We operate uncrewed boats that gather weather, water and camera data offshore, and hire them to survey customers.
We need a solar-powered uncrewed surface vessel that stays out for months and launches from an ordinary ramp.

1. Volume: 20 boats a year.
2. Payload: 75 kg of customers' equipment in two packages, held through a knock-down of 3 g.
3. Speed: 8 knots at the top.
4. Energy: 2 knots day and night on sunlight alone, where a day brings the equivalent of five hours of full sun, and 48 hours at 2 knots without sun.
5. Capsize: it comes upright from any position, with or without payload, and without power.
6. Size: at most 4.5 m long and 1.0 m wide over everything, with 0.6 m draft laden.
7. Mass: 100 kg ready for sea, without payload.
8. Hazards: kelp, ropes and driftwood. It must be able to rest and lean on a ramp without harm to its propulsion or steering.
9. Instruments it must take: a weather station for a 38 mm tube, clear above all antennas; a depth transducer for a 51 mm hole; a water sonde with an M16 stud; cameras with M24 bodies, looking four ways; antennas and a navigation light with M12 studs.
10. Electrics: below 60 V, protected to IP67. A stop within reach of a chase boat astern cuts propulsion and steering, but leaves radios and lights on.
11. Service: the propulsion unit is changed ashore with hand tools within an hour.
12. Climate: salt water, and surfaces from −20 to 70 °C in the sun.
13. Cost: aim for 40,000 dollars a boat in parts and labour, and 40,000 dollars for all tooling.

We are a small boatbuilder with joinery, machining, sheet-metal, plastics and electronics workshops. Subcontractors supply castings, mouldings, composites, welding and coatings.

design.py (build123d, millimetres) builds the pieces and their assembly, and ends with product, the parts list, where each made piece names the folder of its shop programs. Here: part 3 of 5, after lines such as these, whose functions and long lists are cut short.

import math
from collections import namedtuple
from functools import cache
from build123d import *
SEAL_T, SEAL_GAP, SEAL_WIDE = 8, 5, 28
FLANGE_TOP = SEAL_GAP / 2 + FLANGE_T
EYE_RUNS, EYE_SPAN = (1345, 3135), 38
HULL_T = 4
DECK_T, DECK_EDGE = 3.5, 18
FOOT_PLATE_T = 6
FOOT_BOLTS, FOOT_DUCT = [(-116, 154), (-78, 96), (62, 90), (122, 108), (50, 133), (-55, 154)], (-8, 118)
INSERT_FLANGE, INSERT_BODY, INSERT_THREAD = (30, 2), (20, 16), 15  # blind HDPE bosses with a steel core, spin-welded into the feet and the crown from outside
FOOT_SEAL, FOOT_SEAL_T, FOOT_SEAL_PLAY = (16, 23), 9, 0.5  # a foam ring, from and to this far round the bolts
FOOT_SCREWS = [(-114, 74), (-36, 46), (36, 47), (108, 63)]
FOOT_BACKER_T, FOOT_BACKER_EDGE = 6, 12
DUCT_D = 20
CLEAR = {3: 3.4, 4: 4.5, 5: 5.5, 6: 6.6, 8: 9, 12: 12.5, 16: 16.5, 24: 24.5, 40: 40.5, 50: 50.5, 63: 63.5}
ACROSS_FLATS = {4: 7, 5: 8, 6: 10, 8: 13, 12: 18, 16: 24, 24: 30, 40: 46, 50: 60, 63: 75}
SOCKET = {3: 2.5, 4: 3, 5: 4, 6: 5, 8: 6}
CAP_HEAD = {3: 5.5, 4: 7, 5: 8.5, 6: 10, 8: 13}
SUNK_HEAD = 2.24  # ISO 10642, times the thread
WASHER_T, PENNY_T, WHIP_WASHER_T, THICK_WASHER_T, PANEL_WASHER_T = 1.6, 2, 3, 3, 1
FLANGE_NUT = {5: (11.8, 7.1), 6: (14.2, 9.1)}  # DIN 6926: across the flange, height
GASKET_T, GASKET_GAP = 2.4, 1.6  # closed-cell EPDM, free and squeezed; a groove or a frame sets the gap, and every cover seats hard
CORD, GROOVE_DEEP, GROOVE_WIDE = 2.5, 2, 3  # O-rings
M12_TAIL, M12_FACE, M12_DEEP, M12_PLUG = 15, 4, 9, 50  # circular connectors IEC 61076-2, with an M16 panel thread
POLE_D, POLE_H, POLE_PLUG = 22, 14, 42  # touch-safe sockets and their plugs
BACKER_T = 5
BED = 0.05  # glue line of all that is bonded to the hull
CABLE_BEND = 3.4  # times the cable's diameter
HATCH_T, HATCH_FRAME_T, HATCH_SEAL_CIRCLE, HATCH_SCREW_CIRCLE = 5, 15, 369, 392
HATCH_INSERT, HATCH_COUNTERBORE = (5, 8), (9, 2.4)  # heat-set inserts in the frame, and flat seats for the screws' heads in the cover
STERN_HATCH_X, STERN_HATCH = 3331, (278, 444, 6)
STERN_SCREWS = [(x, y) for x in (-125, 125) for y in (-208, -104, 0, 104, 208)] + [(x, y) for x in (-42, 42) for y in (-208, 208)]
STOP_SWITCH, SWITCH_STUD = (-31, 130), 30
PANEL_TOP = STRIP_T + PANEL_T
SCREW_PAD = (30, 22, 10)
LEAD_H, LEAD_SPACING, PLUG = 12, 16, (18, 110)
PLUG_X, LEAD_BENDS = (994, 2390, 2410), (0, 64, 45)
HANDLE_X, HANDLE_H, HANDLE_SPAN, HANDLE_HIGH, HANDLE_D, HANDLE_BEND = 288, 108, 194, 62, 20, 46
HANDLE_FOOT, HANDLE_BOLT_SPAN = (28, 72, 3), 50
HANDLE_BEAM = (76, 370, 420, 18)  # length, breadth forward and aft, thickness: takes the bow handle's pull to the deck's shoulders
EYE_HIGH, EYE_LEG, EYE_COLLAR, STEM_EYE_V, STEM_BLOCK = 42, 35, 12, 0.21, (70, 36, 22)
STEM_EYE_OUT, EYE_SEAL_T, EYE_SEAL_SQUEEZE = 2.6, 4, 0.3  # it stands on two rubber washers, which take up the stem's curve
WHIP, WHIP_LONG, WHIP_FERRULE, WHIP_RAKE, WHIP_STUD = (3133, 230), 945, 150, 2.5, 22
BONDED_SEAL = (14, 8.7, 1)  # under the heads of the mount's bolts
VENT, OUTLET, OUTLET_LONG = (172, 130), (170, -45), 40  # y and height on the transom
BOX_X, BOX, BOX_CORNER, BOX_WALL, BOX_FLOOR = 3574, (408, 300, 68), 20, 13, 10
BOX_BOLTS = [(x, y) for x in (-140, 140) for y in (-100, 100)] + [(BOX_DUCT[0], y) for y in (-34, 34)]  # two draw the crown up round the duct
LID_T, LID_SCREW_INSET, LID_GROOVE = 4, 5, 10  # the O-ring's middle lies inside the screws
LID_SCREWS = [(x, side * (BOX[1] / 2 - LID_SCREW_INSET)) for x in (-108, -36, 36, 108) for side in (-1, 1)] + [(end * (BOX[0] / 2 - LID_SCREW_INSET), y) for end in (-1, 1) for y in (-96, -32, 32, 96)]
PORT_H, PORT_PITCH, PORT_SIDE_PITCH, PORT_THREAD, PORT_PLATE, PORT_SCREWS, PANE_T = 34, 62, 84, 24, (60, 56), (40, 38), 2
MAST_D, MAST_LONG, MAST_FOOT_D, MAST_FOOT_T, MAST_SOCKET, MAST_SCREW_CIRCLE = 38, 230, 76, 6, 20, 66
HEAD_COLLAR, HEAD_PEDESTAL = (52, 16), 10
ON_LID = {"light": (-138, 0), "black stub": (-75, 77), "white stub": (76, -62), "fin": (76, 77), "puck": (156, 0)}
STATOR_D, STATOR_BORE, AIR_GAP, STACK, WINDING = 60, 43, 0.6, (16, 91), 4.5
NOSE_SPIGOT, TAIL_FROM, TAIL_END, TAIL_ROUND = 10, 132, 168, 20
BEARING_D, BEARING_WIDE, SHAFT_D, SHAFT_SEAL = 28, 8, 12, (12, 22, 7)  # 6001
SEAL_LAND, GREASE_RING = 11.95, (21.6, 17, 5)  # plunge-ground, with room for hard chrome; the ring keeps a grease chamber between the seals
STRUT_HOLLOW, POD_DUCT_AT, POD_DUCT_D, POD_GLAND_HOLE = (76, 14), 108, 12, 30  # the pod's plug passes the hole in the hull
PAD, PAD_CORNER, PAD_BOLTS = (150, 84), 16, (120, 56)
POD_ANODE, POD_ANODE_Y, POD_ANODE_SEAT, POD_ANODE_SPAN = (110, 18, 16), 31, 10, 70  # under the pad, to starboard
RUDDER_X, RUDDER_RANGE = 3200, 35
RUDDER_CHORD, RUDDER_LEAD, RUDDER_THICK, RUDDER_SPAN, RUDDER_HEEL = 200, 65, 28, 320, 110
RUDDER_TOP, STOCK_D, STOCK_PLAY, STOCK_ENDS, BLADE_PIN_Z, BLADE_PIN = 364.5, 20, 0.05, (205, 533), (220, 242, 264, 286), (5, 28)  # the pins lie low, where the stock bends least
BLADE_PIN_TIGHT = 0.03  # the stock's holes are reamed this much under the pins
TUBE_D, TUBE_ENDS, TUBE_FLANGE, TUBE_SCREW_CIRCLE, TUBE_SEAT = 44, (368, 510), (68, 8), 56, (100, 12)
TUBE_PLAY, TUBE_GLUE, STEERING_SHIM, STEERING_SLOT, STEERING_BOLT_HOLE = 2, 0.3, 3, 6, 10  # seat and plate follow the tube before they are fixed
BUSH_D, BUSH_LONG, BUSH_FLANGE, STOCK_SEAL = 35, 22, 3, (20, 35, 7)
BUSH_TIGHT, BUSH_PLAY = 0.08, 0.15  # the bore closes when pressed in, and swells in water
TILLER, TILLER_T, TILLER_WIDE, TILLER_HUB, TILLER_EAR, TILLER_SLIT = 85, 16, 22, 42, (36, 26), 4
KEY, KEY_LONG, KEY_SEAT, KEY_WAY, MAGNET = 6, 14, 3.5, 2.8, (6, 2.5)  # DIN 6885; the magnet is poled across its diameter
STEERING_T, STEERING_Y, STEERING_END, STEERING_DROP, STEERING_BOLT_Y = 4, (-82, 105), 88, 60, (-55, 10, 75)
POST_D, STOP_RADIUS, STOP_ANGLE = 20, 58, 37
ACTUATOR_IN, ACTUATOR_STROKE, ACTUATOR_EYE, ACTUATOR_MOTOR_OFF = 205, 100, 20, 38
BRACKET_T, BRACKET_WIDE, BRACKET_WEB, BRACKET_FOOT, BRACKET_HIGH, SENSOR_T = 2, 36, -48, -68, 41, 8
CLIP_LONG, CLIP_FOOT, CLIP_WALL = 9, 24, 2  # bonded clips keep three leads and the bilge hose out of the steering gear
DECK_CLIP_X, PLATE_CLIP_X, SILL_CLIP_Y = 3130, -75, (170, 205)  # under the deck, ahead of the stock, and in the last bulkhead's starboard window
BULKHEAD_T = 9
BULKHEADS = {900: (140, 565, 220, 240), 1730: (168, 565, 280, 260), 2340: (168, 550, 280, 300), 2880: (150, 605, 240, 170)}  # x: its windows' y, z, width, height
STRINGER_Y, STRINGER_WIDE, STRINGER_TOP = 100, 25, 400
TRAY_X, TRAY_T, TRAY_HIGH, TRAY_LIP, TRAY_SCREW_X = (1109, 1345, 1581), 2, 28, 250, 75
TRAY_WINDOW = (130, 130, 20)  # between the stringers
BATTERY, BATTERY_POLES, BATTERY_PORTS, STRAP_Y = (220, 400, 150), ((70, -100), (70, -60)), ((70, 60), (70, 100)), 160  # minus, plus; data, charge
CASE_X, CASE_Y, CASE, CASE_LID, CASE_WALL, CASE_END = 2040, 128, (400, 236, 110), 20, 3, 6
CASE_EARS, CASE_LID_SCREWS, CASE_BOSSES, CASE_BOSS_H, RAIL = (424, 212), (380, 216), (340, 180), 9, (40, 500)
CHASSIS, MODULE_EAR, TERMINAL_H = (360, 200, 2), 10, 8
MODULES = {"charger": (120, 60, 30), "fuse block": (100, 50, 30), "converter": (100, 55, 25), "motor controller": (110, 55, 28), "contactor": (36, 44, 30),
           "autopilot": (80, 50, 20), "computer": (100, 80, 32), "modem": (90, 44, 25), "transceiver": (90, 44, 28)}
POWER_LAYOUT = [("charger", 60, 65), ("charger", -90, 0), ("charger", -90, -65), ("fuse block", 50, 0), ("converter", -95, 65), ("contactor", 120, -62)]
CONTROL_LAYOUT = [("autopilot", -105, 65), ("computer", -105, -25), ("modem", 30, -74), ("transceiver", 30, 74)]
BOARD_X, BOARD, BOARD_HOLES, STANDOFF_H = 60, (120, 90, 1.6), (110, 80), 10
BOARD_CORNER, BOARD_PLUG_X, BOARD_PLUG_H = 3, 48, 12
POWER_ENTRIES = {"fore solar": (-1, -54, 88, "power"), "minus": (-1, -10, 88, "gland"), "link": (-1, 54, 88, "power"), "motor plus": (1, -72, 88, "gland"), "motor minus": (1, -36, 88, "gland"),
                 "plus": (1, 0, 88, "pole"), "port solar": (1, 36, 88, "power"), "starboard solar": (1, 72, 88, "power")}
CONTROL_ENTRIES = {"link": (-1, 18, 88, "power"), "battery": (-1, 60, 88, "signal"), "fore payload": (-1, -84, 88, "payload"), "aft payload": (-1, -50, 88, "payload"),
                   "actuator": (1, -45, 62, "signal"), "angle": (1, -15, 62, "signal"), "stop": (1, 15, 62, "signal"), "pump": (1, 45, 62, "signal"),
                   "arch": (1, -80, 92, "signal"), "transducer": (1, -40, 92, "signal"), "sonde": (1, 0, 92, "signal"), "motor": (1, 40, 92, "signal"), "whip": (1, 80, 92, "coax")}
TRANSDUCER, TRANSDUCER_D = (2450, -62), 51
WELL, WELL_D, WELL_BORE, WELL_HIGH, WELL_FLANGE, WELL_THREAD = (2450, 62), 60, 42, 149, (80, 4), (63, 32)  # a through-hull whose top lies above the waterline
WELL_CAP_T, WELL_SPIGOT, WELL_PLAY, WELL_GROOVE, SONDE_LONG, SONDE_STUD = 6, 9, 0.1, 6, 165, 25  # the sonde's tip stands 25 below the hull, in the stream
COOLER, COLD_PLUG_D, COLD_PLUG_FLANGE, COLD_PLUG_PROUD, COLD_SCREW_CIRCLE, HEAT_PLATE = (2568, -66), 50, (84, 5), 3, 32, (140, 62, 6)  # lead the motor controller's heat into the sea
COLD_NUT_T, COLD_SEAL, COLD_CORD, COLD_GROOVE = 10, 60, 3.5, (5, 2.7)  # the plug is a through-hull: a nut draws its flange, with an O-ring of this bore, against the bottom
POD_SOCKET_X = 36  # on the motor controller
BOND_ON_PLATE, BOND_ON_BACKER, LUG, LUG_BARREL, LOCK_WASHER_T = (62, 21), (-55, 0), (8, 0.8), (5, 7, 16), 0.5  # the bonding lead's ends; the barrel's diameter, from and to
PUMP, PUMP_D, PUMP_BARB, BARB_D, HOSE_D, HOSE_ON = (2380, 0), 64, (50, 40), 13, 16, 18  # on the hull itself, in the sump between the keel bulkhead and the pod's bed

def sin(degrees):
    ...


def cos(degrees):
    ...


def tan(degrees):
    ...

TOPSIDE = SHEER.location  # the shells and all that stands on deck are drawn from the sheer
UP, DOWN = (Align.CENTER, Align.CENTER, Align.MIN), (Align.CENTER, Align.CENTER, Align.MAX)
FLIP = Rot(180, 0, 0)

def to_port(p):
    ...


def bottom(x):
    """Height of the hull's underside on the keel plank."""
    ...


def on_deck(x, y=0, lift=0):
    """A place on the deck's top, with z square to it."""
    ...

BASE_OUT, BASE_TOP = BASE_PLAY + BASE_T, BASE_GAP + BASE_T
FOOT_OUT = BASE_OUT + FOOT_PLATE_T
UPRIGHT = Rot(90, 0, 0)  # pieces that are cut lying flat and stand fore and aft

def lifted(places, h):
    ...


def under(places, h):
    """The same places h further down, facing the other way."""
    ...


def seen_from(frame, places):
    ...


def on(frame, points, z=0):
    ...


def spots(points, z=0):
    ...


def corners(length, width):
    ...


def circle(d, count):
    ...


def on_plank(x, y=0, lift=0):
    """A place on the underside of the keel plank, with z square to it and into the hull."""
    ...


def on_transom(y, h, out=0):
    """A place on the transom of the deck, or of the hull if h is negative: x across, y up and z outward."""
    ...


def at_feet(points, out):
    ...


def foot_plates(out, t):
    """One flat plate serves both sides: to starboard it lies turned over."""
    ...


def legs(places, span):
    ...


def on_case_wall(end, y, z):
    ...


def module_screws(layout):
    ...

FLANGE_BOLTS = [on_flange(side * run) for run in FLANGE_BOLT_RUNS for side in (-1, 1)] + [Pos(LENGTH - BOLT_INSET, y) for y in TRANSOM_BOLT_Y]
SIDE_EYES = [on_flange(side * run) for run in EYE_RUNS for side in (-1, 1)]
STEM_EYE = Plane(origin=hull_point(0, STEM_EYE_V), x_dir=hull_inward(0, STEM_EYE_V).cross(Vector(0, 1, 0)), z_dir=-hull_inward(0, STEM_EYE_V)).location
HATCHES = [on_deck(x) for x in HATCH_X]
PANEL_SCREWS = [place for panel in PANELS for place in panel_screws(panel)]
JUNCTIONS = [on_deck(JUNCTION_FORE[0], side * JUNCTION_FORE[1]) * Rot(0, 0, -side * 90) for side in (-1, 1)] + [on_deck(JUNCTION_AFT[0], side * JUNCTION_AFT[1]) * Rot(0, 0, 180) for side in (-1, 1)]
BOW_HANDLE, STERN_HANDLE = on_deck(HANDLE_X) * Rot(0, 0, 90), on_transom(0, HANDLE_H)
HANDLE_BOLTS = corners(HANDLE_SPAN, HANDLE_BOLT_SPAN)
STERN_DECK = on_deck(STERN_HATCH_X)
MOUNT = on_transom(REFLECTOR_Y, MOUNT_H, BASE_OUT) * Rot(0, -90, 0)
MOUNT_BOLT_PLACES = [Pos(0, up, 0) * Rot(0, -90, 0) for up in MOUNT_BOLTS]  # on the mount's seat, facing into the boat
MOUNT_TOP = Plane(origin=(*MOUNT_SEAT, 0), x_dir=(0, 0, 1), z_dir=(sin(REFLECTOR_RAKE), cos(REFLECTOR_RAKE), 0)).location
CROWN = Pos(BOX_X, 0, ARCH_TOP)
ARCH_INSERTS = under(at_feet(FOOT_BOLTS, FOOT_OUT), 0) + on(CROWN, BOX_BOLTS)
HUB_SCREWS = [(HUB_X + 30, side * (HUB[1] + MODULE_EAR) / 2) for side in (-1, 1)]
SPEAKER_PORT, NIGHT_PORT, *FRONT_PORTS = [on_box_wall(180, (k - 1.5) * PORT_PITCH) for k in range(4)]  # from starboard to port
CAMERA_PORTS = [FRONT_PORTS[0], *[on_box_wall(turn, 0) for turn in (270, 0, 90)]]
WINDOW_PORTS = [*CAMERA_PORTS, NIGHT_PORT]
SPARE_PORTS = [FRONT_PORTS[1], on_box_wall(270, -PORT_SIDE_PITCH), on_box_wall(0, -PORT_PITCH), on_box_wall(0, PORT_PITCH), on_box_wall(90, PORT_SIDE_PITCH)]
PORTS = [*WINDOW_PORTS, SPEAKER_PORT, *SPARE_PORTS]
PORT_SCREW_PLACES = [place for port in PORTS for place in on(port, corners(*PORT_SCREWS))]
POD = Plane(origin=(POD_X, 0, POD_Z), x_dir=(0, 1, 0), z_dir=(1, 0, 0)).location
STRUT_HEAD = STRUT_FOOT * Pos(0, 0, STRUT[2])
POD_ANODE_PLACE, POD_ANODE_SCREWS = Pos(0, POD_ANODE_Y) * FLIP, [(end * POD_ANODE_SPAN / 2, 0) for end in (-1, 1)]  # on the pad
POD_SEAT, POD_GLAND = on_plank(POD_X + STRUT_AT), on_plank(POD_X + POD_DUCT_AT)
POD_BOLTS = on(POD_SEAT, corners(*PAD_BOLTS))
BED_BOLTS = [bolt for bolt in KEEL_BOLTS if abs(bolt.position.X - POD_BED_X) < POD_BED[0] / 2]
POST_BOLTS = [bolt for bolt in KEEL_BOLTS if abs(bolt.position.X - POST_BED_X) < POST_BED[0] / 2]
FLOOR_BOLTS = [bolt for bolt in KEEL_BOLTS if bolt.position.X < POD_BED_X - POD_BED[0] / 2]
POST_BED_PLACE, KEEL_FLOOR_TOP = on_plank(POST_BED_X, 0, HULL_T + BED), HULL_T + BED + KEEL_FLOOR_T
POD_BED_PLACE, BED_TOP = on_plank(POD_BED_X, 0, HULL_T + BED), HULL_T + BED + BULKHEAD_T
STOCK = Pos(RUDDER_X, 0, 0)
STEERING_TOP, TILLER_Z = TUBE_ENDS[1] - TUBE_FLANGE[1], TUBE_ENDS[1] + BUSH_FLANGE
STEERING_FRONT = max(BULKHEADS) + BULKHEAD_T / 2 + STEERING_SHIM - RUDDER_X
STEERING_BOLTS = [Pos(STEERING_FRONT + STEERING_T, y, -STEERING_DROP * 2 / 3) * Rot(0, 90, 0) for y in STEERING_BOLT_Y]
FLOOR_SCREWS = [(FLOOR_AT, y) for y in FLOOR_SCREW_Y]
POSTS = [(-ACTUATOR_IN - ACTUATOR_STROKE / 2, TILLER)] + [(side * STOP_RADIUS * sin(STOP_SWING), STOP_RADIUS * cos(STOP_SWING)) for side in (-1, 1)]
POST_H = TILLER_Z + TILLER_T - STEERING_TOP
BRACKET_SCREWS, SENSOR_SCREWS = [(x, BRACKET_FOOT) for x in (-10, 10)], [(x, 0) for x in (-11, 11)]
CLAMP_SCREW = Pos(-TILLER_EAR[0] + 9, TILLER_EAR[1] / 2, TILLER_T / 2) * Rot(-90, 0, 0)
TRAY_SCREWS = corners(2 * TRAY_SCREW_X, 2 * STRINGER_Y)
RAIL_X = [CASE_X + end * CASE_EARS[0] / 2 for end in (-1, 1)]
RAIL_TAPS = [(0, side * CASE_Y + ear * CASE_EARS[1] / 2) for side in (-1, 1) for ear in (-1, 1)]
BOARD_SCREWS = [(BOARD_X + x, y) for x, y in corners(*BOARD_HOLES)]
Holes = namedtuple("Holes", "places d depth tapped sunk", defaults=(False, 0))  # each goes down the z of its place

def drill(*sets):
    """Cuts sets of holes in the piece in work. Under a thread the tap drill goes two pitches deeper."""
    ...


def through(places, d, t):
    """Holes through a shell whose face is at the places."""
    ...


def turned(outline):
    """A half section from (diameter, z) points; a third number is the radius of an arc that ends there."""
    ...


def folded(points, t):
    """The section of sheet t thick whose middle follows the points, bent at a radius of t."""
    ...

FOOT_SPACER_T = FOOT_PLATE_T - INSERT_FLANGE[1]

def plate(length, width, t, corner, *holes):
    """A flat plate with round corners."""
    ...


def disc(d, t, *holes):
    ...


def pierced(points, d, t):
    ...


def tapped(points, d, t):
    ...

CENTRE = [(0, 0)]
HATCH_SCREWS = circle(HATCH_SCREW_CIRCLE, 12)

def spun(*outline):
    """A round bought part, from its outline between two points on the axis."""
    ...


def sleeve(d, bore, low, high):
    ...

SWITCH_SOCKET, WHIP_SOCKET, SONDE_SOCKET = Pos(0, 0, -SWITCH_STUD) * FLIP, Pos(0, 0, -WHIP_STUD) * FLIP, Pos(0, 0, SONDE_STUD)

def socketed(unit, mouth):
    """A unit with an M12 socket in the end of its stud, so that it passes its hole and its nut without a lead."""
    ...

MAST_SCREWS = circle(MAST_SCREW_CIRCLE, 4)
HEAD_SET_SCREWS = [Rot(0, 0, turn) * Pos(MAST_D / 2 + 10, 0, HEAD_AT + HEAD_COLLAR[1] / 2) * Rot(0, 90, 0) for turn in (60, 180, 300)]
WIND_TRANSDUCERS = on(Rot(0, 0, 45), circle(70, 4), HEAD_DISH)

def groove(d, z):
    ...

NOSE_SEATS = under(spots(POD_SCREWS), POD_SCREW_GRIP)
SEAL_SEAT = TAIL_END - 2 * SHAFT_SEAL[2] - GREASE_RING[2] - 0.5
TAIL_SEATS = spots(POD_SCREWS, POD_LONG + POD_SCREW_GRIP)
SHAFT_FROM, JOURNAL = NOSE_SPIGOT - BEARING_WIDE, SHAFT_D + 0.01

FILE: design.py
POD_BACKER_HOLES = [tapped([BOND_ON_BACKER], 4, BACKER_T)]


def make_pod_backer():
    return plate(*PAD, BACKER_T, PAD_CORNER, *POD_BACKER_HOLES, pierced(corners(*PAD_BOLTS), CLEAR[8], BACKER_T), Holes(seen_from(POD_SEAT, lifted([POD_GLAND], BACKER_T)), POD_GLAND_HOLE, BACKER_T))


# ================================================================ Rudder
def foil(z, lead):
    """A NACA section at a height, whose nose lies lead ahead of the stock."""
    chord = RUDDER_CHORD - RUDDER_LEAD + lead
    half = lambda s: 5 * RUDDER_THICK * chord / RUDDER_CHORD * (0.2969 * s ** 0.5 - 0.126 * s - 0.3516 * s ** 2 + 0.2843 * s ** 3 - 0.1015 * s ** 4) + 0.6 * s
    side = [Vector(chord * (k / 10) ** 2 - lead, half((k / 10) ** 2), z) for k in range(11)]
    points = [to_port(p) for p in side[:0:-1]] + side
    return Face(Wire([Edge.make_spline(points, parameters=list(range(21))), Edge.make_line(points[-1], points[0])]))


def make_rudder_blade():
    heel = RUDDER_TOP - RUDDER_SPAN + RUDDER_HEEL
    with BuildPart() as blade:
        extrude(foil(heel, RUDDER_LEAD), RUDDER_TOP - heel, dir=(0, 0, 1))
        loft([foil(heel - RUDDER_HEEL * sin(a) / sin(78), RUDDER_LEAD - RUDDER_HEEL * (1 - cos(a))) for a in range(0, 79, 13)])
        drill(*BLADE_HOLES)
    return blade.part


BLADE_PINS = [Pos(0, 0, z) * Rot(-90, 0, 0) for z in BLADE_PIN_Z]
BLADE_HOLES = [Holes(spots(CENTRE, RUDDER_TOP), STOCK_D, RUDDER_TOP - STOCK_ENDS[0]), through(lifted(BLADE_PINS, RUDDER_THICK / 2), BLADE_PIN[0], RUDDER_THICK)]
STOCK_HOLES = [Holes(lifted(BLADE_PINS, STOCK_D / 2), BLADE_PIN[0] - BLADE_PIN_TIGHT, STOCK_D)]
KEY_PLACE = Plane(origin=(0, STOCK_D / 2 - KEY_SEAT, TILLER_Z + TILLER_T / 2), x_dir=(0, 0, 1), z_dir=(0, 1, 0))


def make_rudder_stock():
    low, high = STOCK_ENDS
    with BuildPart() as stock:
        with Locations((0, 0, low)):
            Cylinder((STOCK_D - STOCK_PLAY) / 2, high - low, align=UP)
        chamfer(stock.edges().filter_by(GeomType.CIRCLE), 1)
        with BuildSketch(KEY_PLACE):
            SlotOverall(KEY_LONG, KEY)
        extrude(amount=KEY, mode=Mode.SUBTRACT)
        drill(Holes(spots(CENTRE, high), MAGNET[0] + 0.1, MAGNET[1]), *STOCK_HOLES)
    return stock.part


TUBE_SCREWS = circle(TUBE_SCREW_CIRCLE, 4)
STOCK_SEAL_SEAT = TUBE_ENDS[1] - BUSH_LONG - 2 * STOCK_SEAL[2]
TUBE_OUTSIDE = [(TUBE_D - 2, TUBE_ENDS[0]), (TUBE_D, TUBE_ENDS[0] + 1), (TUBE_D, STEERING_TOP), (TUBE_FLANGE[0], STEERING_TOP), (TUBE_FLANGE[0], TUBE_ENDS[1])]
TUBE_UPPER_BORE = [(BUSH_D + 1, TUBE_ENDS[1]), (BUSH_D, TUBE_ENDS[1] - 1.5), (BUSH_D, STOCK_SEAL_SEAT), (24, STOCK_SEAL_SEAT)]
TUBE_LOWER_BORE = [(24, TUBE_ENDS[0] + BUSH_LONG + 1), (BUSH_D, TUBE_ENDS[0] + BUSH_LONG + 1), (BUSH_D, TUBE_ENDS[0] + 1.5), (BUSH_D + 1, TUBE_ENDS[0])]
TUBE_HOLES = [Holes(spots(TUBE_SCREWS, TUBE_ENDS[1]), CLEAR[4], TUBE_FLANGE[1])]
BUSH_OUTSIDE = [(BUSH_D - 1, -BUSH_LONG), (BUSH_D + BUSH_TIGHT, -BUSH_LONG + 1.5), (BUSH_D + BUSH_TIGHT, 0), (TUBE_D - 2, 0), (TUBE_D - 2, BUSH_FLANGE)]
BUSH_INSIDE = [(STOCK_D + BUSH_PLAY, BUSH_FLANGE), (STOCK_D + BUSH_PLAY, -BUSH_LONG + 0.5), (STOCK_D + 1, -BUSH_LONG)]
TUBE_SEAT_PLACE = on_plank(RUDDER_X, 0, HULL_T + BED)

TUBE_SEAT_HOLES = [Holes(seen_from(TUBE_SEAT_PLACE, [STOCK * Pos(0, 0, bottom(RUDDER_X) + 20)]), TUBE_D + TUBE_GLUE, 20)]


def make_rudder_tube():
    with BuildPart() as tube:
        revolve(turned(TUBE_OUTSIDE + TUBE_UPPER_BORE + TUBE_LOWER_BORE), Axis.Z)
        drill(*TUBE_HOLES)
    return tube.part


def make_rudder_bush():
    with BuildPart() as bush:
        revolve(turned(BUSH_OUTSIDE + BUSH_INSIDE), Axis.Z)
    return bush.part


def make_tube_seat():
    return disc(*TUBE_SEAT, *TUBE_SEAT_HOLES)


TILLER_JAW = (TILLER_EAR[1] - TILLER_SLIT) / 2
TILLER_PIN_HOLES = [tapped([(TILLER, 0)], 6, TILLER_T)]
TILLER_CLAMP_HOLES = [Holes([CLAMP_SCREW], CLEAR[6], TILLER_JAW + 1), Holes(under([CLAMP_SCREW], TILLER_EAR[1]), 6, TILLER_JAW, True)]


def tiller_outline():
    with BuildSketch() as outline:
        Circle(TILLER_HUB / 2)
        SlotCenterPoint((TILLER / 2, 0), (TILLER, 0), TILLER_WIDE)
        RectangleRounded(*TILLER_EAR, 3, align=(Align.MAX, Align.CENTER))
        fillet([v for v in outline.vertices() if abs(math.hypot(v.X, v.Y) - TILLER_HUB / 2) < 0.01 and abs(v.Y) > 1], 6)
    return outline.sketch


def make_tiller():
    with BuildPart() as tiller:
        extrude(tiller_outline(), TILLER_T)
        drill(pierced(CENTRE, STOCK_D, TILLER_T), *TILLER_PIN_HOLES, *TILLER_CLAMP_HOLES)
        Box(STOCK_D / 2 + KEY_WAY, KEY, TILLER_T, align=(Align.MIN, Align.CENTER, Align.MIN), mode=Mode.SUBTRACT)
        Box(TILLER_EAR[0], TILLER_SLIT, TILLER_T, align=(Align.MAX, Align.CENTER, Align.MIN), mode=Mode.SUBTRACT)
    return tiller.part


STEERING_WINDOW = (-170, 0, 170, 90)  # x, y, length, width
STEERING_TAPS = [Holes(spots(TUBE_SCREWS + BRACKET_SCREWS), 4, STEERING_T, True)]


def make_steering_plate():
    t, (port, starboard), (x, y, length, width) = STEERING_T, STEERING_Y, STEERING_WINDOW
    with BuildPart() as shelf:
        section = folded([(STEERING_FRONT + t / 2, -STEERING_DROP), (STEERING_FRONT + t / 2, -t / 2), (STEERING_END, -t / 2)], t)
        extrude(Plane.XZ.offset(-port) * section, starboard - port, dir=(0, 1, 0))
        with BuildSketch():
            with Locations((x, y)):
                RectangleRounded(length, width, 25)
            with Locations(*FLOOR_SCREWS):
                SlotCenterToCenter(STEERING_SLOT, CLEAR[4])
        extrude(amount=-t, mode=Mode.SUBTRACT)
        drill(Holes(spots(CENTRE), TUBE_D + 0.5, t), Holes(spots(POSTS), CLEAR[6], t), Holes(STEERING_BOLTS, CLEAR[6], t), *STEERING_TAPS)
    return shelf.part


def make_post():
    with BuildPart() as post:
        Cylinder(POST_D / 2, POST_H, align=UP)
        chamfer(post.edges().filter_by(GeomType.CIRCLE), 0.5)
        drill(tapped(CENTRE, 6, POST_H))
    return post.part


BRACKET_ENDS = (BRACKET_FOOT - 10, 14)


def make_sensor_bracket():
    t = BRACKET_T
    with BuildPart() as bracket:
        section = folded([(BRACKET_ENDS[0], t / 2), (BRACKET_WEB, t / 2), (BRACKET_WEB, BRACKET_HIGH + t / 2), (BRACKET_ENDS[1], BRACKET_HIGH + t / 2)], t)
        extrude(Plane.YZ * section, BRACKET_WIDE / 2, both=True)
        drill(pierced(BRACKET_SCREWS, CLEAR[4], t), Holes(spots(SENSOR_SCREWS, BRACKET_HIGH + t), CLEAR[3], t))
    return bracket.part


def make_angle_sensor():
    return plate(32, 22, SENSOR_T, 6, Holes(spots(SENSOR_SCREWS, SENSOR_T), 3, 6))


EYE_T, EYE_BORE = ACTUATOR_EYE - 0.2, 8.1
ACTUATOR_GEARS, ACTUATOR_NOSE = (14, 44), ACTUATOR_IN - 17


def make_actuator_case():
    low, high = ACTUATOR_GEARS
    with BuildPart() as case:
        with BuildSketch(Plane.XY.offset(low)):
            with Locations((-ACTUATOR_MOTOR_OFF / 2, 0)):
                SlotCenterToCenter(ACTUATOR_MOTOR_OFF, 44)
        extrude(amount=high - low)
        fillet(case.edges().group_by(Axis.Z)[0] + case.edges().group_by(Axis.Z)[-1], 2.5)
        Box(ACTUATOR_EYE, EYE_T, low, align=UP)
        Cylinder(ACTUATOR_EYE / 2, EYE_T, rotation=(90, 0, 0))
        Cylinder(EYE_BORE / 2, ACTUATOR_EYE, rotation=(90, 0, 0), mode=Mode.SUBTRACT)
        with Locations((-ACTUATOR_MOTOR_OFF, 0, low)):
            Cylinder(5, 10, align=DOWN)  # cable entry
        revolve(turned([(ACTUATOR_EYE, high), (33, high), (33, ACTUATOR_NOSE - 14), (36, ACTUATOR_NOSE - 14), (36, ACTUATOR_NOSE), (ACTUATOR_EYE, ACTUATOR_NOSE)]), Axis.Z)
    return case.part


def make_actuator_motor():
    return spun((34, ACTUATOR_GEARS[1]), (34, ACTUATOR_GEARS[1] + 55), (28, ACTUATOR_GEARS[1] + 58, -3))


def make_actuator_rod():
    with BuildPart() as rod:
        add(spun((EYE_T, ACTUATOR_GEARS[1] + 1 - ACTUATOR_IN), (EYE_T, 8), (EYE_T - 4, 10)))
        Cylinder(EYE_BORE / 2, ACTUATOR_EYE, rotation=(90, 0, 0), mode=Mode.SUBTRACT)
    return rod.part


# ================================================================ Battery, containers and hull fittings
def channel(width, t, high):
    """The section of a tray whose flat floor is this wide."""
    side = width / 2 + 1.5 * t
    return folded([(-side, high), (-side, t / 2), (side, t / 2), (side, high)], t)


def make_battery_tray():
    length, width, _ = BATTERY
    with BuildPart() as tray:
        extrude(Plane.YZ * channel(width, TRAY_T, TRAY_HIGH), length / 2, both=True)
        extrude(Plane.XZ * channel(length, TRAY_T, TRAY_HIGH), TRAY_LIP / 2, both=True)
        with BuildSketch():
            RectangleRounded(*TRAY_WINDOW)
        extrude(amount=TRAY_T, mode=Mode.SUBTRACT)
        drill(pierced(TRAY_SCREWS, CLEAR[4], TRAY_T))
    return tray.part


def make_battery():
    length, width, high = BATTERY
    with BuildPart() as battery:
        with BuildSketch(Plane.XY.offset(5)):
            RectangleRounded(length, width, 10)
        extrude(amount=high - 5)
        with GridLocations(0, STRAP_Y, 1, 3):
            Box(length, 40, 5, align=UP)  # skids
        with Locations(*spots(BATTERY_POLES, high)):
            Cylinder(POLE_D / 2, POLE_H, align=UP)
        with Locations(*spots(BATTERY_PORTS, high)):
            Cylinder(10, M12_FACE, align=UP)
        drill(Holes(spots(BATTERY_PORTS, high + M12_FACE), 12, M12_DEEP))
    return battery.part


def make_strap(load):
    """A strap drawn tight round a tray and a load of this height, between the tray's lip and its end wall."""
    length, high = BATTERY[0], load + TRAY_T
    with BuildPart() as strap:
        with BuildSketch(Plane.XZ):
            with Locations((0, high / 2)):
                RectangleRounded(length + 3, high + 3, 1.5)
                Rectangle(length, high, mode=Mode.SUBTRACT)
        extrude(amount=12.5, both=True)
        with Locations((-30, 0, high + 1.5)):
            Box(44, 32, 10, align=UP)  # cam buckle
    return strap.part


RAIL_HOLES = [tapped(RAIL_TAPS, 5, BACKER_T), pierced([(0, -STRINGER_Y), (0, STRINGER_Y)], CLEAR[4], BACKER_T)]


def make_rail():
    return plate(*RAIL, BACKER_T, 6, *RAIL_HOLES)


def make_container(entries):
    length, width, high = CASE
    with BuildPart() as case:
        with BuildSketch():
            RectangleRounded(length, width, 10)
        extrude(amount=high)
        with BuildSketch(Plane.XY.offset(CASE_WALL)):
            RectangleRounded(length - 2 * CASE_END, width - 2 * CASE_WALL, 6)
        extrude(amount=high, mode=Mode.SUBTRACT)
        with Locations(*corners(*CASE_LID_SCREWS)):
            Cylinder(8, high, align=UP)
        with Locations(*corners(*CASE_BOSSES)):
            Cylinder(6, CASE_BOSS_H, align=UP)
        with Locations(*corners(CASE_EARS[0] - 12, CASE_EARS[1])):
            Box(32, 18, CASE_WALL, align=UP)
        drill(pierced(corners(*CASE_EARS), CLEAR[5], CASE_WALL), Holes(spots(corners(*CASE_LID_SCREWS), high), 4, 14), Holes(spots(corners(*CASE_BOSSES), CASE_BOSS_H), 4, 7),
              Holes([on_case_wall(*entry[:3]) for entry in entries.values()], 16, CASE_END))
    return case.part


def make_container_lid():
    length, width, _ = CASE
    with BuildPart() as lid:
        with BuildSketch():
            RectangleRounded(length, width, 10)
        extrude(amount=CASE_LID)
        fillet(lid.edges().group_by(Axis.Z)[-1], 2)
        with BuildSketch():
            RectangleRounded(length - 2 * CASE_END, width - 2 * CASE_WALL, 6)
            with Locations(*corners(*CASE_LID_SCREWS)):
                Circle(8, mode=Mode.SUBTRACT)
        extrude(amount=CASE_LID - CASE_WALL, mode=Mode.SUBTRACT)
        drill(pierced(corners(*CASE_LID_SCREWS), CLEAR[4], CASE_LID))
    return lid.part


POWER_CHASSIS_HOLES = [tapped(module_screws(POWER_LAYOUT), 3, CHASSIS[2])]
CONTROL_CHASSIS_HOLES = [tapped(module_screws(CONTROL_LAYOUT) + BOARD_SCREWS, 3, CHASSIS[2])]


def make_power_chassis():
    return plate(*CHASSIS, 6, pierced(corners(*CASE_BOSSES), CLEAR[4], CHASSIS[2]), *POWER_CHASSIS_HOLES)


def make_control_chassis():
    return plate(*CHASSIS, 6, pierced(corners(*CASE_BOSSES), CLEAR[4], CHASSIS[2]), *CONTROL_CHASSIS_HOLES)


def make_module(kind):
    """A potted unit with two ears and a terminal strip on top."""
    length, width, high = MODULES[kind]
    with BuildPart() as module:
        with BuildSketch():
            RectangleRounded(length, width, 4)
        extrude(amount=high)
        with BuildSketch():
            SlotOverall(length + 2 * MODULE_EAR, 16)
        extrude(amount=2)
        with Locations((0, 0, high)):
            Box(length - 10, min(width - 10, 40), TERMINAL_H, align=UP)
        drill(pierced(module_screws([(kind, 0, 0)]), CLEAR[3], 2))
    return module.part


def make_motor_controller():
    """Its supply and control leads are moulded in, and the pod plugs into it."""
    with BuildPart() as controller:
        add(make_module("motor controller"))
        with Locations((POD_SOCKET_X, 0, MODULES["motor controller"][2] + TERMINAL_H)):
            Cylinder(POLE_D / 2, POLE_H, align=UP)
    return controller.part


COLD_SCREWS, CONTROLLER_SCREWS = circle(COLD_SCREW_CIRCLE, 4), module_screws([("motor controller", 0, 0)])
COLD_PLUG_TOP = BED_TOP + COLD_NUT_T + COLD_PLUG_PROUD  # so that the plate seats on the plug, in thermal paste, and clears the nut
COLD_PLUG_OUTSIDE = [(COLD_PLUG_FLANGE[0] - 12, -COLD_PLUG_FLANGE[1]), (COLD_PLUG_FLANGE[0], -1), (COLD_PLUG_FLANGE[0], 0), (COLD_PLUG_D, 0), (COLD_PLUG_D, COLD_PLUG_TOP - 1), (COLD_PLUG_D - 2, COLD_PLUG_TOP)]
COLD_PLUG_HOLES = [Holes(spots(COLD_SCREWS, COLD_PLUG_TOP), 5, 11.5, True)]  # blind
HEAT_PLATE_HOLES = [Holes(spots(COLD_SCREWS, HEAT_PLATE[2]), CLEAR[5], HEAT_PLATE[2], sunk=11.5), tapped(CONTROLLER_SCREWS, 3, HEAT_PLATE[2]), tapped([BOND_ON_PLATE], 4, HEAT_PLATE[2])]


def make_cold_plug():
    with BuildPart() as plug:
        add(spun(*COLD_PLUG_OUTSIDE))
        add(sleeve(COLD_SEAL + COLD_CORD + COLD_GROOVE[0], COLD_SEAL + COLD_CORD - COLD_GROOVE[0], -COLD_GROOVE[1], 0), mode=Mode.SUBTRACT)
        drill(*COLD_PLUG_HOLES)
    return plug.part


def make_heat_plate():
    return plate(*HEAT_PLATE, 8, *HEAT_PLATE_HOLES)


def make_bond_lug():
    (ring, t), (d, start, end) = LUG, LUG_BARREL
    with BuildPart() as lug:
        with BuildSketch():
            Circle(ring / 2)
            Rectangle(end, d - 1, align=(Align.MIN, Align.CENTER))
            Circle(4.3 / 2, mode=Mode.SUBTRACT)
        extrude(amount=t)
        with BuildSketch(Plane.YZ.offset(start)), Locations((0, (d + t) / 2)):
            Circle(d / 2)
        extrude(amount=end - start)
    return lug.part


def make_interface_board():
    return plate(*BOARD, BOARD_CORNER, pierced(corners(*BOARD_HOLES), 3.2, BOARD[2]))


def make_transducer():
    return spun((60, -5), (75, -1), (75, 0), (TRANSDUCER_D, 0), (TRANSDUCER_D, 90), (44, 90), (44, 112), (14, 118))


def make_transducer_nut():
    with BuildPart() as nut:
        Cylinder(38, 4, align=UP)
        with BuildSketch():
            RegularPolygon(32.5, 6, major_radius=False, rotation=30)
        extrude(amount=16)
        drill(pierced(CENTRE, TRANSDUCER_D, 16))
    return nut.part


WELL_SCREWS = circle((WELL_D + WELL_BORE) / 2, 4)
WELL_OUTSIDE = [(WELL_FLANGE[0] - 12, -WELL_FLANGE[1]), (WELL_FLANGE[0], -1), (WELL_FLANGE[0], 0), (WELL_THREAD[0], 0), WELL_THREAD, (WELL_D, WELL_THREAD[1] + 1.5), (WELL_D, WELL_HIGH)]
WELL_INSIDE = [(WELL_BORE + 1.6, WELL_HIGH), (WELL_BORE, WELL_HIGH - 2), (WELL_BORE, -WELL_FLANGE[1])]
WELL_HOLES = [Holes(spots(WELL_SCREWS, WELL_HIGH), 4, 11.5, True)]
WELL_CAP_OUTSIDE = [(WELL_BORE - 1.6, -WELL_SPIGOT), (WELL_BORE - WELL_PLAY, 1 - WELL_SPIGOT), (WELL_BORE - WELL_PLAY, 0), (WELL_D + 2, 0), (WELL_D + 2, WELL_CAP_T)]
WELL_CAP_HOLES = [pierced(WELL_SCREWS, CLEAR[4], WELL_CAP_T)]


def make_probe_well():
    with BuildPart() as well:
        revolve(turned(WELL_OUTSIDE + WELL_INSIDE), Axis.Z)
        drill(*WELL_HOLES)
    return well.part


def make_well_cap():
    with BuildPart() as cap:
        revolve(turned([(CLEAR[16], -WELL_SPIGOT), *WELL_CAP_OUTSIDE, (CLEAR[16], WELL_CAP_T)]), Axis.Z)
        revolve(groove(WELL_BORE, -WELL_GROOVE), Axis.Z, mode=Mode.SUBTRACT)
        drill(*WELL_CAP_HOLES)
    return cap.part


def make_sonde():
    return socketed(spun((30, -SONDE_LONG), (40, 5 - SONDE_LONG), (40, 0), (16, 0), (16, SONDE_STUD)), SONDE_SOCKET)


def make_bilge_pump():
    with BuildPart() as pump:
        add(spun((PUMP_D, 0), (PUMP_D, 18), (56, 20), (56, 80), (44, 90)))
        with Locations(Pos(0, 0, PUMP_BARB[1]) * Rot(0, 90, 0)):
            Cylinder(BARB_D / 2, PUMP_BARB[0], align=UP)
    return pump.part


def make_hose_clamp():
    with BuildPart() as clamp:
        add(sleeve(HOSE_D + 1.2, HOSE_D, -HOSE_ON / 2 - 3.5, -HOSE_ON / 2 + 3.5))
        with Locations((0, HOSE_D / 2 + 0.3, -HOSE_ON / 2)):
            Box(8, 3, 7, align=(Align.CENTER, Align.MIN, Align.CENTER))  # the pinched ear
    return clamp.part


def make_lead_clip(d):
    """A clip, latched shut round a lead that runs along x."""
    with BuildPart() as clip:
        with BuildSketch(Plane.YZ):
            Rectangle(CLIP_FOOT, CLIP_WALL, align=(Align.CENTER, Align.MIN))
            Rectangle(d + 2 * CLIP_WALL, d + 2 * CLIP_WALL, align=(Align.CENTER, Align.MIN))
            with Locations((0, CLIP_WALL + d / 2)):
                Circle(d / 2, mode=Mode.SUBTRACT)
        extrude(amount=CLIP_LONG / 2, both=True)
        fillet(clip.edges().filter_by(Axis.X).group_by(Axis.Z)[-1], d / 2)
    return clip.part


# ================================================================ Standard parts
def hexagon(across, low, high):
    with BuildPart() as prism:
        with BuildSketch(Plane.XY.offset(low)):
            RegularPolygon(across / 2, 6, major_radius=False)
        extrude(amount=high - low)
    return prism.part


def screw(d, length, head, socket):
    """A shank under a head of (diameter, z) points."""
    top = head[-1][1]
    with BuildPart() as part:
        add(spun((0.78 * d, -length), (d, 0.11 * d - length), *head))
        if socket:
            add(hexagon(socket, top - 0.4 * d, top), mode=Mode.SUBTRACT)
    return part.part


@cache
def make_button_screw(d, length):
    return screw(d, length, [(d, 0), (1.9 * d, 0), (1.9 * d, 0.08 * d), (0.8 * d, 0.55 * d, -0.9 * d)], 0.6 * d)


@cache
def make_cap_screw(d, length):
    return screw(d, length, [(d, 0), (CAP_HEAD[d], 0), (CAP_HEAD[d], 0.9 * d), (CAP_HEAD[d] - 0.2 * d, d)], SOCKET[d])


@cache
def make_countersunk_screw(d, length):
    return screw(d, length, [(d, (1 - SUNK_HEAD) * d / 2), (SUNK_HEAD * d, 0)], 0.6 * d)


def make_set_screw():
    return screw(5, 10, [(5, 0)], 2.5)


def make_thumb_screw():
    return screw(4, 30, [(4, 0), (8, 0), (8, 6), (16, 6), (16, 9.5)], 0)


def make_tapping_screw():
    return spun((0.8, -19), (4.2, -15.6), (4.2, 0), (8, 0), (8, 2), (5.2, 3.5))


def make_shoulder_screw():
    return screw(6, 11, [(6, -2.6), (4.6, -2.6), (4.6, 0), (8, 0), (8, ACTUATOR_EYE), (13, ACTUATOR_EYE), (13, ACTUATOR_EYE + 5.5)], 4)


@cache
def make_hexagon_bolt(length):
    with BuildPart() as bolt:
        add(spun((6.8, -length), (8, 0.6 - length), (8, 0)))
        add(hexagon(ACROSS_FLATS[8], 0, 5.3))
    return bolt.part


@cache
def make_nut(d, high, collar=0):
    with BuildPart() as nut:
        add(hexagon(ACROSS_FLATS[d], 0, high))
        if collar:
            Cylinder(0.47 * ACROSS_FLATS[d], high + collar, align=UP)
        drill(pierced(CENTRE, d, high + collar))
    return nut.part


def make_flange_nut(d):
    across, high = FLANGE_NUT[d]
    with BuildPart() as nut:
        add(spun((across, 0), (across, 1), (ACROSS_FLATS[d] - 0.5, 2), (ACROSS_FLATS[d] - 0.5, high)))
        add(hexagon(ACROSS_FLATS[d], 0, d))
        drill(pierced(CENTRE, d, high))
    return nut.part


def make_standoff():
    with BuildPart() as standoff:
        add(hexagon(5.5, 0, STANDOFF_H))
        Cylinder(1.5, 6, align=DOWN)
        drill(Holes(spots(CENTRE, STANDOFF_H), 3, 7))
    return standoff.part


def make_gland():
    with BuildPart() as gland:
        add(spun((16, -8), (16, 0), (15.2, 0), (15.2, 5.5), (21.2, 5.5), (21.2, 19), (15.2, 25)))
        add(hexagon(19, 0, 3.5))
        drill(Holes(spots(CENTRE, 25), 10, 33))
    return gland.part


def make_socket():
    with BuildPart() as socket:
        add(spun((16, -M12_TAIL), (16, 0), (20, 0), (20, M12_FACE)))
        drill(Holes(spots(CENTRE, M12_FACE), 12, M12_DEEP))
    return socket.part


def make_plug():
    return spun((12, M12_FACE - M12_DEEP + 0.5), (12, M12_FACE), (20, M12_FACE), (20, 14), (16, 14), (16, M12_PLUG - 12), (11, M12_PLUG))


def make_socket_cap():
    return spun((12, M12_FACE - M12_DEEP + 0.5), (12, M12_FACE), (17, M12_FACE), (17, 13), (15, 14))


def make_pole_socket():
    return spun((16, -M12_TAIL), (16, 0), (POLE_D, 0), (POLE_D, POLE_H))


def make_pole_plug():
    with BuildPart() as plug:
        revolve(turned([(0, POLE_H), (POLE_D, POLE_H), (POLE_D, 2), (POLE_D + 6, 2), (POLE_D + 6, 20), (20, 22), (18, POLE_PLUG - 8), (13, POLE_PLUG), (0, POLE_PLUG)]), Axis.Z)
    return plug.part


def make_cable_bush():
    with BuildPart() as bush:
        revolve(turned([(DUCT_D - 4, -LID_T), (DUCT_D, -LID_T), (DUCT_D, 0), (DUCT_D + 4, 0), (DUCT_D + 4, 1.5), (DUCT_D - 4, 1.5)]), Axis.Z)
    return bush.part


def make_lip_seal(d, outer, width):
    """The open side, with the spring, is at +z."""
    room = outer - d
    with BuildPart() as seal:
        revolve(turned([(outer, 0), (outer, width), (outer - 0.28 * room, width), (outer - 0.28 * room, 2), (d + 0.4 * room, 2), (d + 0.45 * room, width - 0.4), (d + 0.3 * room, width - 0.4), (d, 0.72 * width), (d + 0.28 * room, 2), (d + 0.3 * room, 0)]), Axis.Z)
    return seal.part


def make_o_ring(bore, cord=CORD):
    with BuildPart() as ring:
        Torus((bore + cord) / 2, cord / 2)
    return ring.part


def make_pin(d, length):
    return spun((0.8 * d, 0), (d, 0.1 * d), (d, length - 0.1 * d), (0.8 * d, length))


def make_key():
    with BuildPart() as key:
        with BuildSketch():
            SlotOverall(KEY_LONG, KEY)
        extrude(amount=KEY)
    return key.part


# ================================================================ Where the pieces stand
POWER_CASE, CONTROL_CASE = CASES = [Pos(CASE_X, side * CASE_Y, STRINGER_TOP + BACKER_T) for side in (-1, 1)]
CHASSIS_TOP = CASE_BOSS_H + CHASSIS[2]
BOARD_TOP = CHASSIS_TOP + STANDOFF_H + BOARD[2]
TRAYS = [Pos(x, 0, STRINGER_TOP) for x in TRAY_X]
RAILS = [Pos(x, 0, STRINGER_TOP) for x in RAIL_X]
STEERING = STOCK * Pos(0, 0, STEERING_TOP)
TILLER_PLACE = STOCK * Pos(0, 0, TILLER_Z) * Rot(0, 0, 90)
ACTUATOR = STEERING * Plane(origin=(*POSTS[0], POST_H + ACTUATOR_EYE / 2), x_dir=(0, 1, 0), z_dir=(1, 0, 0)).location
BATTERY_PLACE = TRAYS[1] * Pos(0, 0, TRAY_T)
DATA_PORT, CHARGE_PORT = on(BATTERY_PLACE, BATTERY_PORTS, BATTERY[2])
WELL_FOOT = on_plank(*WELL)
WELL_CAP = WELL_FOOT * Pos(0, 0, WELL_HIGH)
HEAT_PLATE_PLACE = on_plank(*COOLER, COLD_PLUG_TOP)
CONTROLLER = HEAT_PLATE_PLACE * Pos(0, 0, HEAT_PLATE[2])
CONTROLLER_TOP = CONTROLLER * Pos(0, 0, MODULES["motor controller"][2] + TERMINAL_H)
POD_SOCKET = CONTROLLER_TOP * Pos(POD_SOCKET_X, 0)
BOND_LUGS = [CONTROLLER * Pos(*BOND_ON_PLATE) * Rot(0, 0, 90), POD_SEAT * Pos(*BOND_ON_BACKER, BED_TOP + BACKER_T) * Rot(0, 0, 180)]
PUMP_FOOT = on_plank(*PUMP, HULL_T + BED)
BARBS = [PUMP_FOOT * Pos(PUMP_BARB[0], 0, PUMP_BARB[1]) * Rot(0, 90, 0), TOPSIDE * on_transom(*OUTLET, -OUTLET_LONG) * FLIP]  # their tips
STERN_COVER = TOPSIDE * STERN_DECK * Pos(0, 0, BASE_TOP)
SWITCH_PLACE = STERN_COVER * Pos(*STOP_SWITCH, STERN_HATCH[2])
WHIP_PLACE = TOPSIDE * on_deck(*WHIP, BASE_TOP)
SONDE_PLACE = WELL_CAP * Pos(0, 0, -WELL_SPIGOT)
SWITCH_PLUG, WHIP_PLUG, SONDE_PLUG = lifted([SWITCH_PLACE * SWITCH_SOCKET, WHIP_PLACE * WHIP_SOCKET, SONDE_PLACE * SONDE_SOCKET], -M12_FACE)
DECK_CLIP, PLATE_CLIP = TOPSIDE * on_deck(DECK_CLIP_X, STOP_SWITCH[1], -DECK_T) * FLIP, STEERING * Pos(PLATE_CLIP_X, 0)
SILL_Z = BULKHEADS[max(BULKHEADS)][1] - BULKHEADS[max(BULKHEADS)][3] / 2
SILL_CLIP, HOSE_CLIP = [Pos(max(BULKHEADS), y, SILL_Z) for y in SILL_CLIP_Y]
REFLECTOR = TOPSIDE * MOUNT * MOUNT_TOP
SENSORS = TOPSIDE * CROWN * Pos(0, 0, INSERT_FLANGE[1])  # the box seats on the inserts
LID = SENSORS * Pos(0, 0, BOX[2] + LID_T)  # its upper face
SQUEEZE = (GASKET_T - GASKET_GAP) / 2
STERN_WALL, STERN_ROOF = BASE_OUT + DECK_T, BASE_TOP + DECK_T


def within(frame, places):
    return [frame * place for place in places]


def aloft(places, h=0):
    return within(TOPSIDE, lifted(places, h))


def modules(case, layout, kind):
    return on(case, [(x, y) for name, x, y in layout if name == kind], CHASSIS_TOP)


def entries(kind):
    return [case * on_case_wall(*at) for case, table in zip(CASES, (POWER_ENTRIES, CONTROL_ENTRIES)) for *at, what in table.values() if what == kind]


HALVES = aloft([FLIP, Pos()], SEAL_GAP / 2)
HANDLES = aloft([BOW_HANDLE, STERN_HANDLE * Pos(0, 0, BASE_OUT)])
UNDER_HANDLE_BEAM = DECK_T + BED + HANDLE_BEAM[3]
MOUNT_BOLT_SEATS = lifted(within(TOPSIDE * MOUNT, MOUNT_BOLT_PLACES), STERN_WALL)
ARCH_VENT, ARCH_SOCKET = aloft(under(at_feet([FOOT_DUCT], 0), DECK_T + FOOT_BACKER_T))  # they close the arch off from the hull
BEARINGS = lifted([POD], SHAFT_FROM) + lifted([POD], TAIL_FROM)
AT = {
    "Fore flange": HALVES, "Aft flange": HALVES,
    "Flange bolt": aloft(FLANGE_BOLTS, FLANGE_TOP), "Flange nut": aloft(under(FLANGE_BOLTS, FLANGE_TOP)),
    "Flange spacer": aloft(FLANGE_BOLTS + legs(SIDE_EYES, EYE_SPAN), -SEAL_GAP / 2),
    "Side eye": aloft(SIDE_EYES, FLANGE_TOP), "Side eye nut": aloft(under(legs(SIDE_EYES, EYE_SPAN), FLANGE_TOP)),
    "Stem eye seal": aloft(legs([STEM_EYE], EYE_SPAN), STEM_EYE_OUT + EYE_SEAL_SQUEEZE - EYE_SEAL_T), "Stem eye nut": aloft(under(legs([STEM_EYE], EYE_SPAN), STEM_BLOCK[2])),
    "Keel floor": lifted(FLOOR_BOLTS, HULL_T + BED), "Keel washer": lifted(BED_BOLTS, BED_TOP) + lifted(FLOOR_BOLTS + POST_BOLTS, KEEL_FLOOR_TOP),
    "Keel bolt": lifted(BED_BOLTS, BED_TOP + PENNY_T), "Long keel bolt": lifted(FLOOR_BOLTS + POST_BOLTS, KEEL_FLOOR_TOP + PENNY_T),
    "Stringer": [Pos(0, side * STRINGER_Y, 0) * UPRIGHT for side in (-1, 1)],
    "Battery tray": TRAYS, "Rail": RAILS, "Strap": on(TRAYS[1], [(0, -STRAP_Y), (0, STRAP_Y)]), "Payload strap": [place for tray in TRAYS[::2] for place in on(tray, [(0, -STRAP_Y), (0, STRAP_Y)])],
    "Battery plug": on(BATTERY_PLACE, BATTERY_POLES, BATTERY[2]),
    "Stringer screw": [place for tray in TRAYS for place in on(tray, TRAY_SCREWS, TRAY_T)] + [rail * Pos(0, side * STRINGER_Y, BACKER_T) for rail in RAILS for side in (-1, 1)],
    "Container screw": [place for case in CASES for place in on(case, corners(*CASE_EARS), CASE_WALL)],

    "Container lid": lifted(CASES, CASE[2]),
    "Container lid screw": [place for case in CASES for place in on(case, corners(*CASE_LID_SCREWS), CASE[2] + CASE_LID)],
    "Chassis screw": [place for case in CASES for place in on(case, corners(*CASE_BOSSES), CHASSIS_TOP)],
    "Charger": modules(POWER_CASE, POWER_LAYOUT, "charger"),
    "Module screw": on(POWER_CASE, module_screws(POWER_LAYOUT), CHASSIS_TOP + 2) + on(CONTROL_CASE, module_screws(CONTROL_LAYOUT), CHASSIS_TOP + 2),
    "Standoff": on(CONTROL_CASE, BOARD_SCREWS, CHASSIS_TOP), "Board screw": on(CONTROL_CASE, BOARD_SCREWS, BOARD_TOP),
    "Container gland": entries("gland"), **{f"{kind.title()} {half}": entries(kind) for kind in ("power", "signal", "coax", "pole") for half in ("socket", "plug")},
    "Payload socket": entries("payload"), "Payload cap": entries("payload"),
    "Cold screw": on(CONTROLLER, COLD_SCREWS, -0.15), "Controller screw": on(CONTROLLER, CONTROLLER_SCREWS, 2),
    "Well screw": on(WELL_CAP, WELL_SCREWS, WELL_CAP_T), "Hose end": BARBS, "Hose clamp": BARBS,
    "End winding": [POD * Pos(0, 0, STACK[0]) * FLIP, POD * Pos(0, 0, STACK[1])],
    "Bearing inner ring": BEARINGS, "Bearing outer ring": BEARINGS,
    "Shaft seal": [POD * Pos(0, 0, SEAL_SEAT + k * (SHAFT_SEAL[2] + GREASE_RING[2])) for k in range(2)],
    "Nose screw": within(POD, NOSE_SEATS), "Tail screw": within(POD, TAIL_SEATS), "Anode screw": on(STRUT_HEAD * POD_ANODE_PLACE, POD_ANODE_SCREWS, POD_ANODE_SEAT),
    "Bond lug": BOND_LUGS, "Bond washer": lifted(BOND_LUGS, LUG[1]), "Bond screw": lifted(BOND_LUGS, LUG[1] + LOCK_WASHER_T),
    "Pod washer": lifted(POD_BOLTS, BED_TOP + BACKER_T), "Pod bolt": lifted(POD_BOLTS, BED_TOP + BACKER_T + WASHER_T),
    "Blade pin": within(STOCK, lifted(BLADE_PINS, -BLADE_PIN[1] / 2)),
    "Rudder bush": [STOCK * Pos(0, 0, TUBE_ENDS[0]) * FLIP, STOCK * Pos(0, 0, TUBE_ENDS[1])],
    "Stock seal": [STOCK * Pos(0, 0, STOCK_SEAL_SEAT + k * STOCK_SEAL[2]) * FLIP for k in (1, 2)],
    "Tube screw": on(STOCK, TUBE_SCREWS, TUBE_ENDS[1]), "Floor screw": on(STEERING, FLOOR_SCREWS),
    "Steering bolt": within(STEERING, STEERING_BOLTS), "Steering shim": within(STEERING, under(STEERING_BOLTS, STEERING_T)),
    "Steering washer": within(STEERING, under(STEERING_BOLTS, STEERING_T + STEERING_SHIM + BULKHEAD_T)),
    "Steering nut": within(STEERING, under(STEERING_BOLTS, STEERING_T + STEERING_SHIM + BULKHEAD_T + THICK_WASHER_T)),
    "Post": on(STEERING, POSTS), "Post screw": under(on(STEERING, POSTS), STEERING_T),
    "Shoulder screw": on(STEERING, [POSTS[0], (0, TILLER)], POST_H),
    "Bracket screw": on(STEERING, BRACKET_SCREWS, BRACKET_T), "Sensor screw": on(STEERING, SENSOR_SCREWS, BRACKET_HIGH + BRACKET_T),
    "Hatch frame": aloft(HATCHES, -DECK_T - HATCH_FRAME_T), "Hatch gasket": aloft(HATCHES, -HATCH_T - GASKET_GAP - SQUEEZE), "Hatch cover": aloft(HATCHES, -HATCH_T),
    "Hatch screw": [place for hatch in aloft(HATCHES) for place in on(hatch, HATCH_SCREWS, -HATCH_COUNTERBORE[1])],
    "Hatch insert": [place for hatch in aloft(HATCHES) for place in on(hatch, HATCH_SCREWS, -HATCH_T)],
    "Screw pad": aloft(PANEL_SCREWS, -DECK_T - SCREW_PAD[2]), "Panel washer": aloft(PANEL_SCREWS, PANEL_TOP), "Panel screw": aloft(PANEL_SCREWS, PANEL_TOP + PANEL_WASHER_T),
    "Junction box": aloft(JUNCTIONS), "Lead plug": [TOPSIDE * on_deck(x, 0, LEAD_H) * UPRIGHT for x in PLUG_X],
    "Handle": HANDLES, "Handle backer": aloft(legs([BOW_HANDLE], HANDLE_SPAN), -UNDER_HANDLE_BEAM - BACKER_T) + aloft(legs([STERN_HANDLE], HANDLE_SPAN), -DECK_T - BACKER_T),
    "Long handle bolt": on(HANDLES[0], HANDLE_BOLTS, HANDLE_FOOT[2]), "Handle bolt": on(HANDLES[1], HANDLE_BOLTS, HANDLE_FOOT[2]),
    "Stern screw": on(STERN_COVER, STERN_SCREWS, STERN_HATCH[2]), "Mount washer": MOUNT_BOLT_SEATS, "Mount seal": lifted(MOUNT_BOLT_SEATS, PENNY_T), "Mount bolt": lifted(MOUNT_BOLT_SEATS, PENNY_T + BONDED_SEAL[2]),
    "Foot plate": aloft(foot_plates(BASE_OUT, FOOT_PLATE_T)), "Foot backer": aloft(foot_plates(-DECK_T - FOOT_BACKER_T, FOOT_BACKER_T)),
    "Foot spacer": aloft(foot_plates(BASE_OUT, FOOT_SPACER_T)), "Foot seal": aloft(foot_plates(BASE_OUT - (FOOT_SEAL_T - FOOT_PLATE_T) / 2, FOOT_SEAL_T)),
    "Foot screw": aloft(at_feet(FOOT_SCREWS, FOOT_OUT)), "Arch insert": aloft(ARCH_INSERTS),
    "Foot washer": aloft(under(at_feet(FOOT_BOLTS, 0), DECK_T + FOOT_BACKER_T)), "Foot bolt": aloft(under(at_feet(FOOT_BOLTS, 0), DECK_T + FOOT_BACKER_T + WASHER_T)),
    "Box washer": on(SENSORS, BOX_BOLTS, BOX_FLOOR), "Box bolt": on(SENSORS, BOX_BOLTS, BOX_FLOOR + WASHER_T),
    "Hub screw": on(SENSORS, HUB_SCREWS, BOX_FLOOR + 2), "Camera": within(SENSORS, CAMERA_PORTS), "Port gasket": within(SENSORS, lifted(PORTS, -SQUEEZE)), "Port frame": within(SENSORS, PORTS),
    "Pane": within(SENSORS, lifted(WINDOW_PORTS, GASKET_GAP)), "Bezel": within(SENSORS, lifted(WINDOW_PORTS, GASKET_GAP + PANE_T)),
    "Blank plate": within(SENSORS, lifted(SPARE_PORTS, GASKET_GAP)), "Port screw": within(SENSORS, lifted(PORT_SCREW_PLACES, GASKET_GAP + 2 * PANE_T)),
    "Camera nut": within(SENSORS, under([*WINDOW_PORTS, SPEAKER_PORT], BOX_WALL)),
    "Lid screw": on(LID, LID_SCREWS), "Mast screw": on(LID, MAST_SCREWS, MAST_FOOT_T), "Stud nut": under(on(LID, ON_LID.values()), LID_T),
    "Head set screw": within(LID, HEAD_SET_SCREWS), "Wind transducer": within(LID, lifted(WIND_TRANSDUCERS, HEAD_PEDESTAL)),
}


# ================================================================ Harness
def point(place, x=0, y=0, z=0):
    return (place * Pos(x, y, z)).position


def cable(d, colour, *points, end="boat", bend=0):
    """A cable in straight runs between the points, with its corners rounded."""
    points = [Vector(p) for p in points]
    ways = [(b - a).normalized() for a, b in zip(points, points[1:])]
    marks = [(points[0], ways[0])]
    for corner, a, b in zip(points[1:], ways, ways[1:]):
        lead = max(bend, CABLE_BEND * d) * tan(a.get_angle(b) / 2)
        marks += [(corner - a * lead, a), (corner + b * lead, b)] if lead > 0.5 else [(corner, b)]
    marks = [["boat", list(at), list(way)] for at, way in marks] + [[end, list(points[-1]), list(ways[-1])]]
    return {"d": d, "finish": f"{colour} rubber", "through": marks}
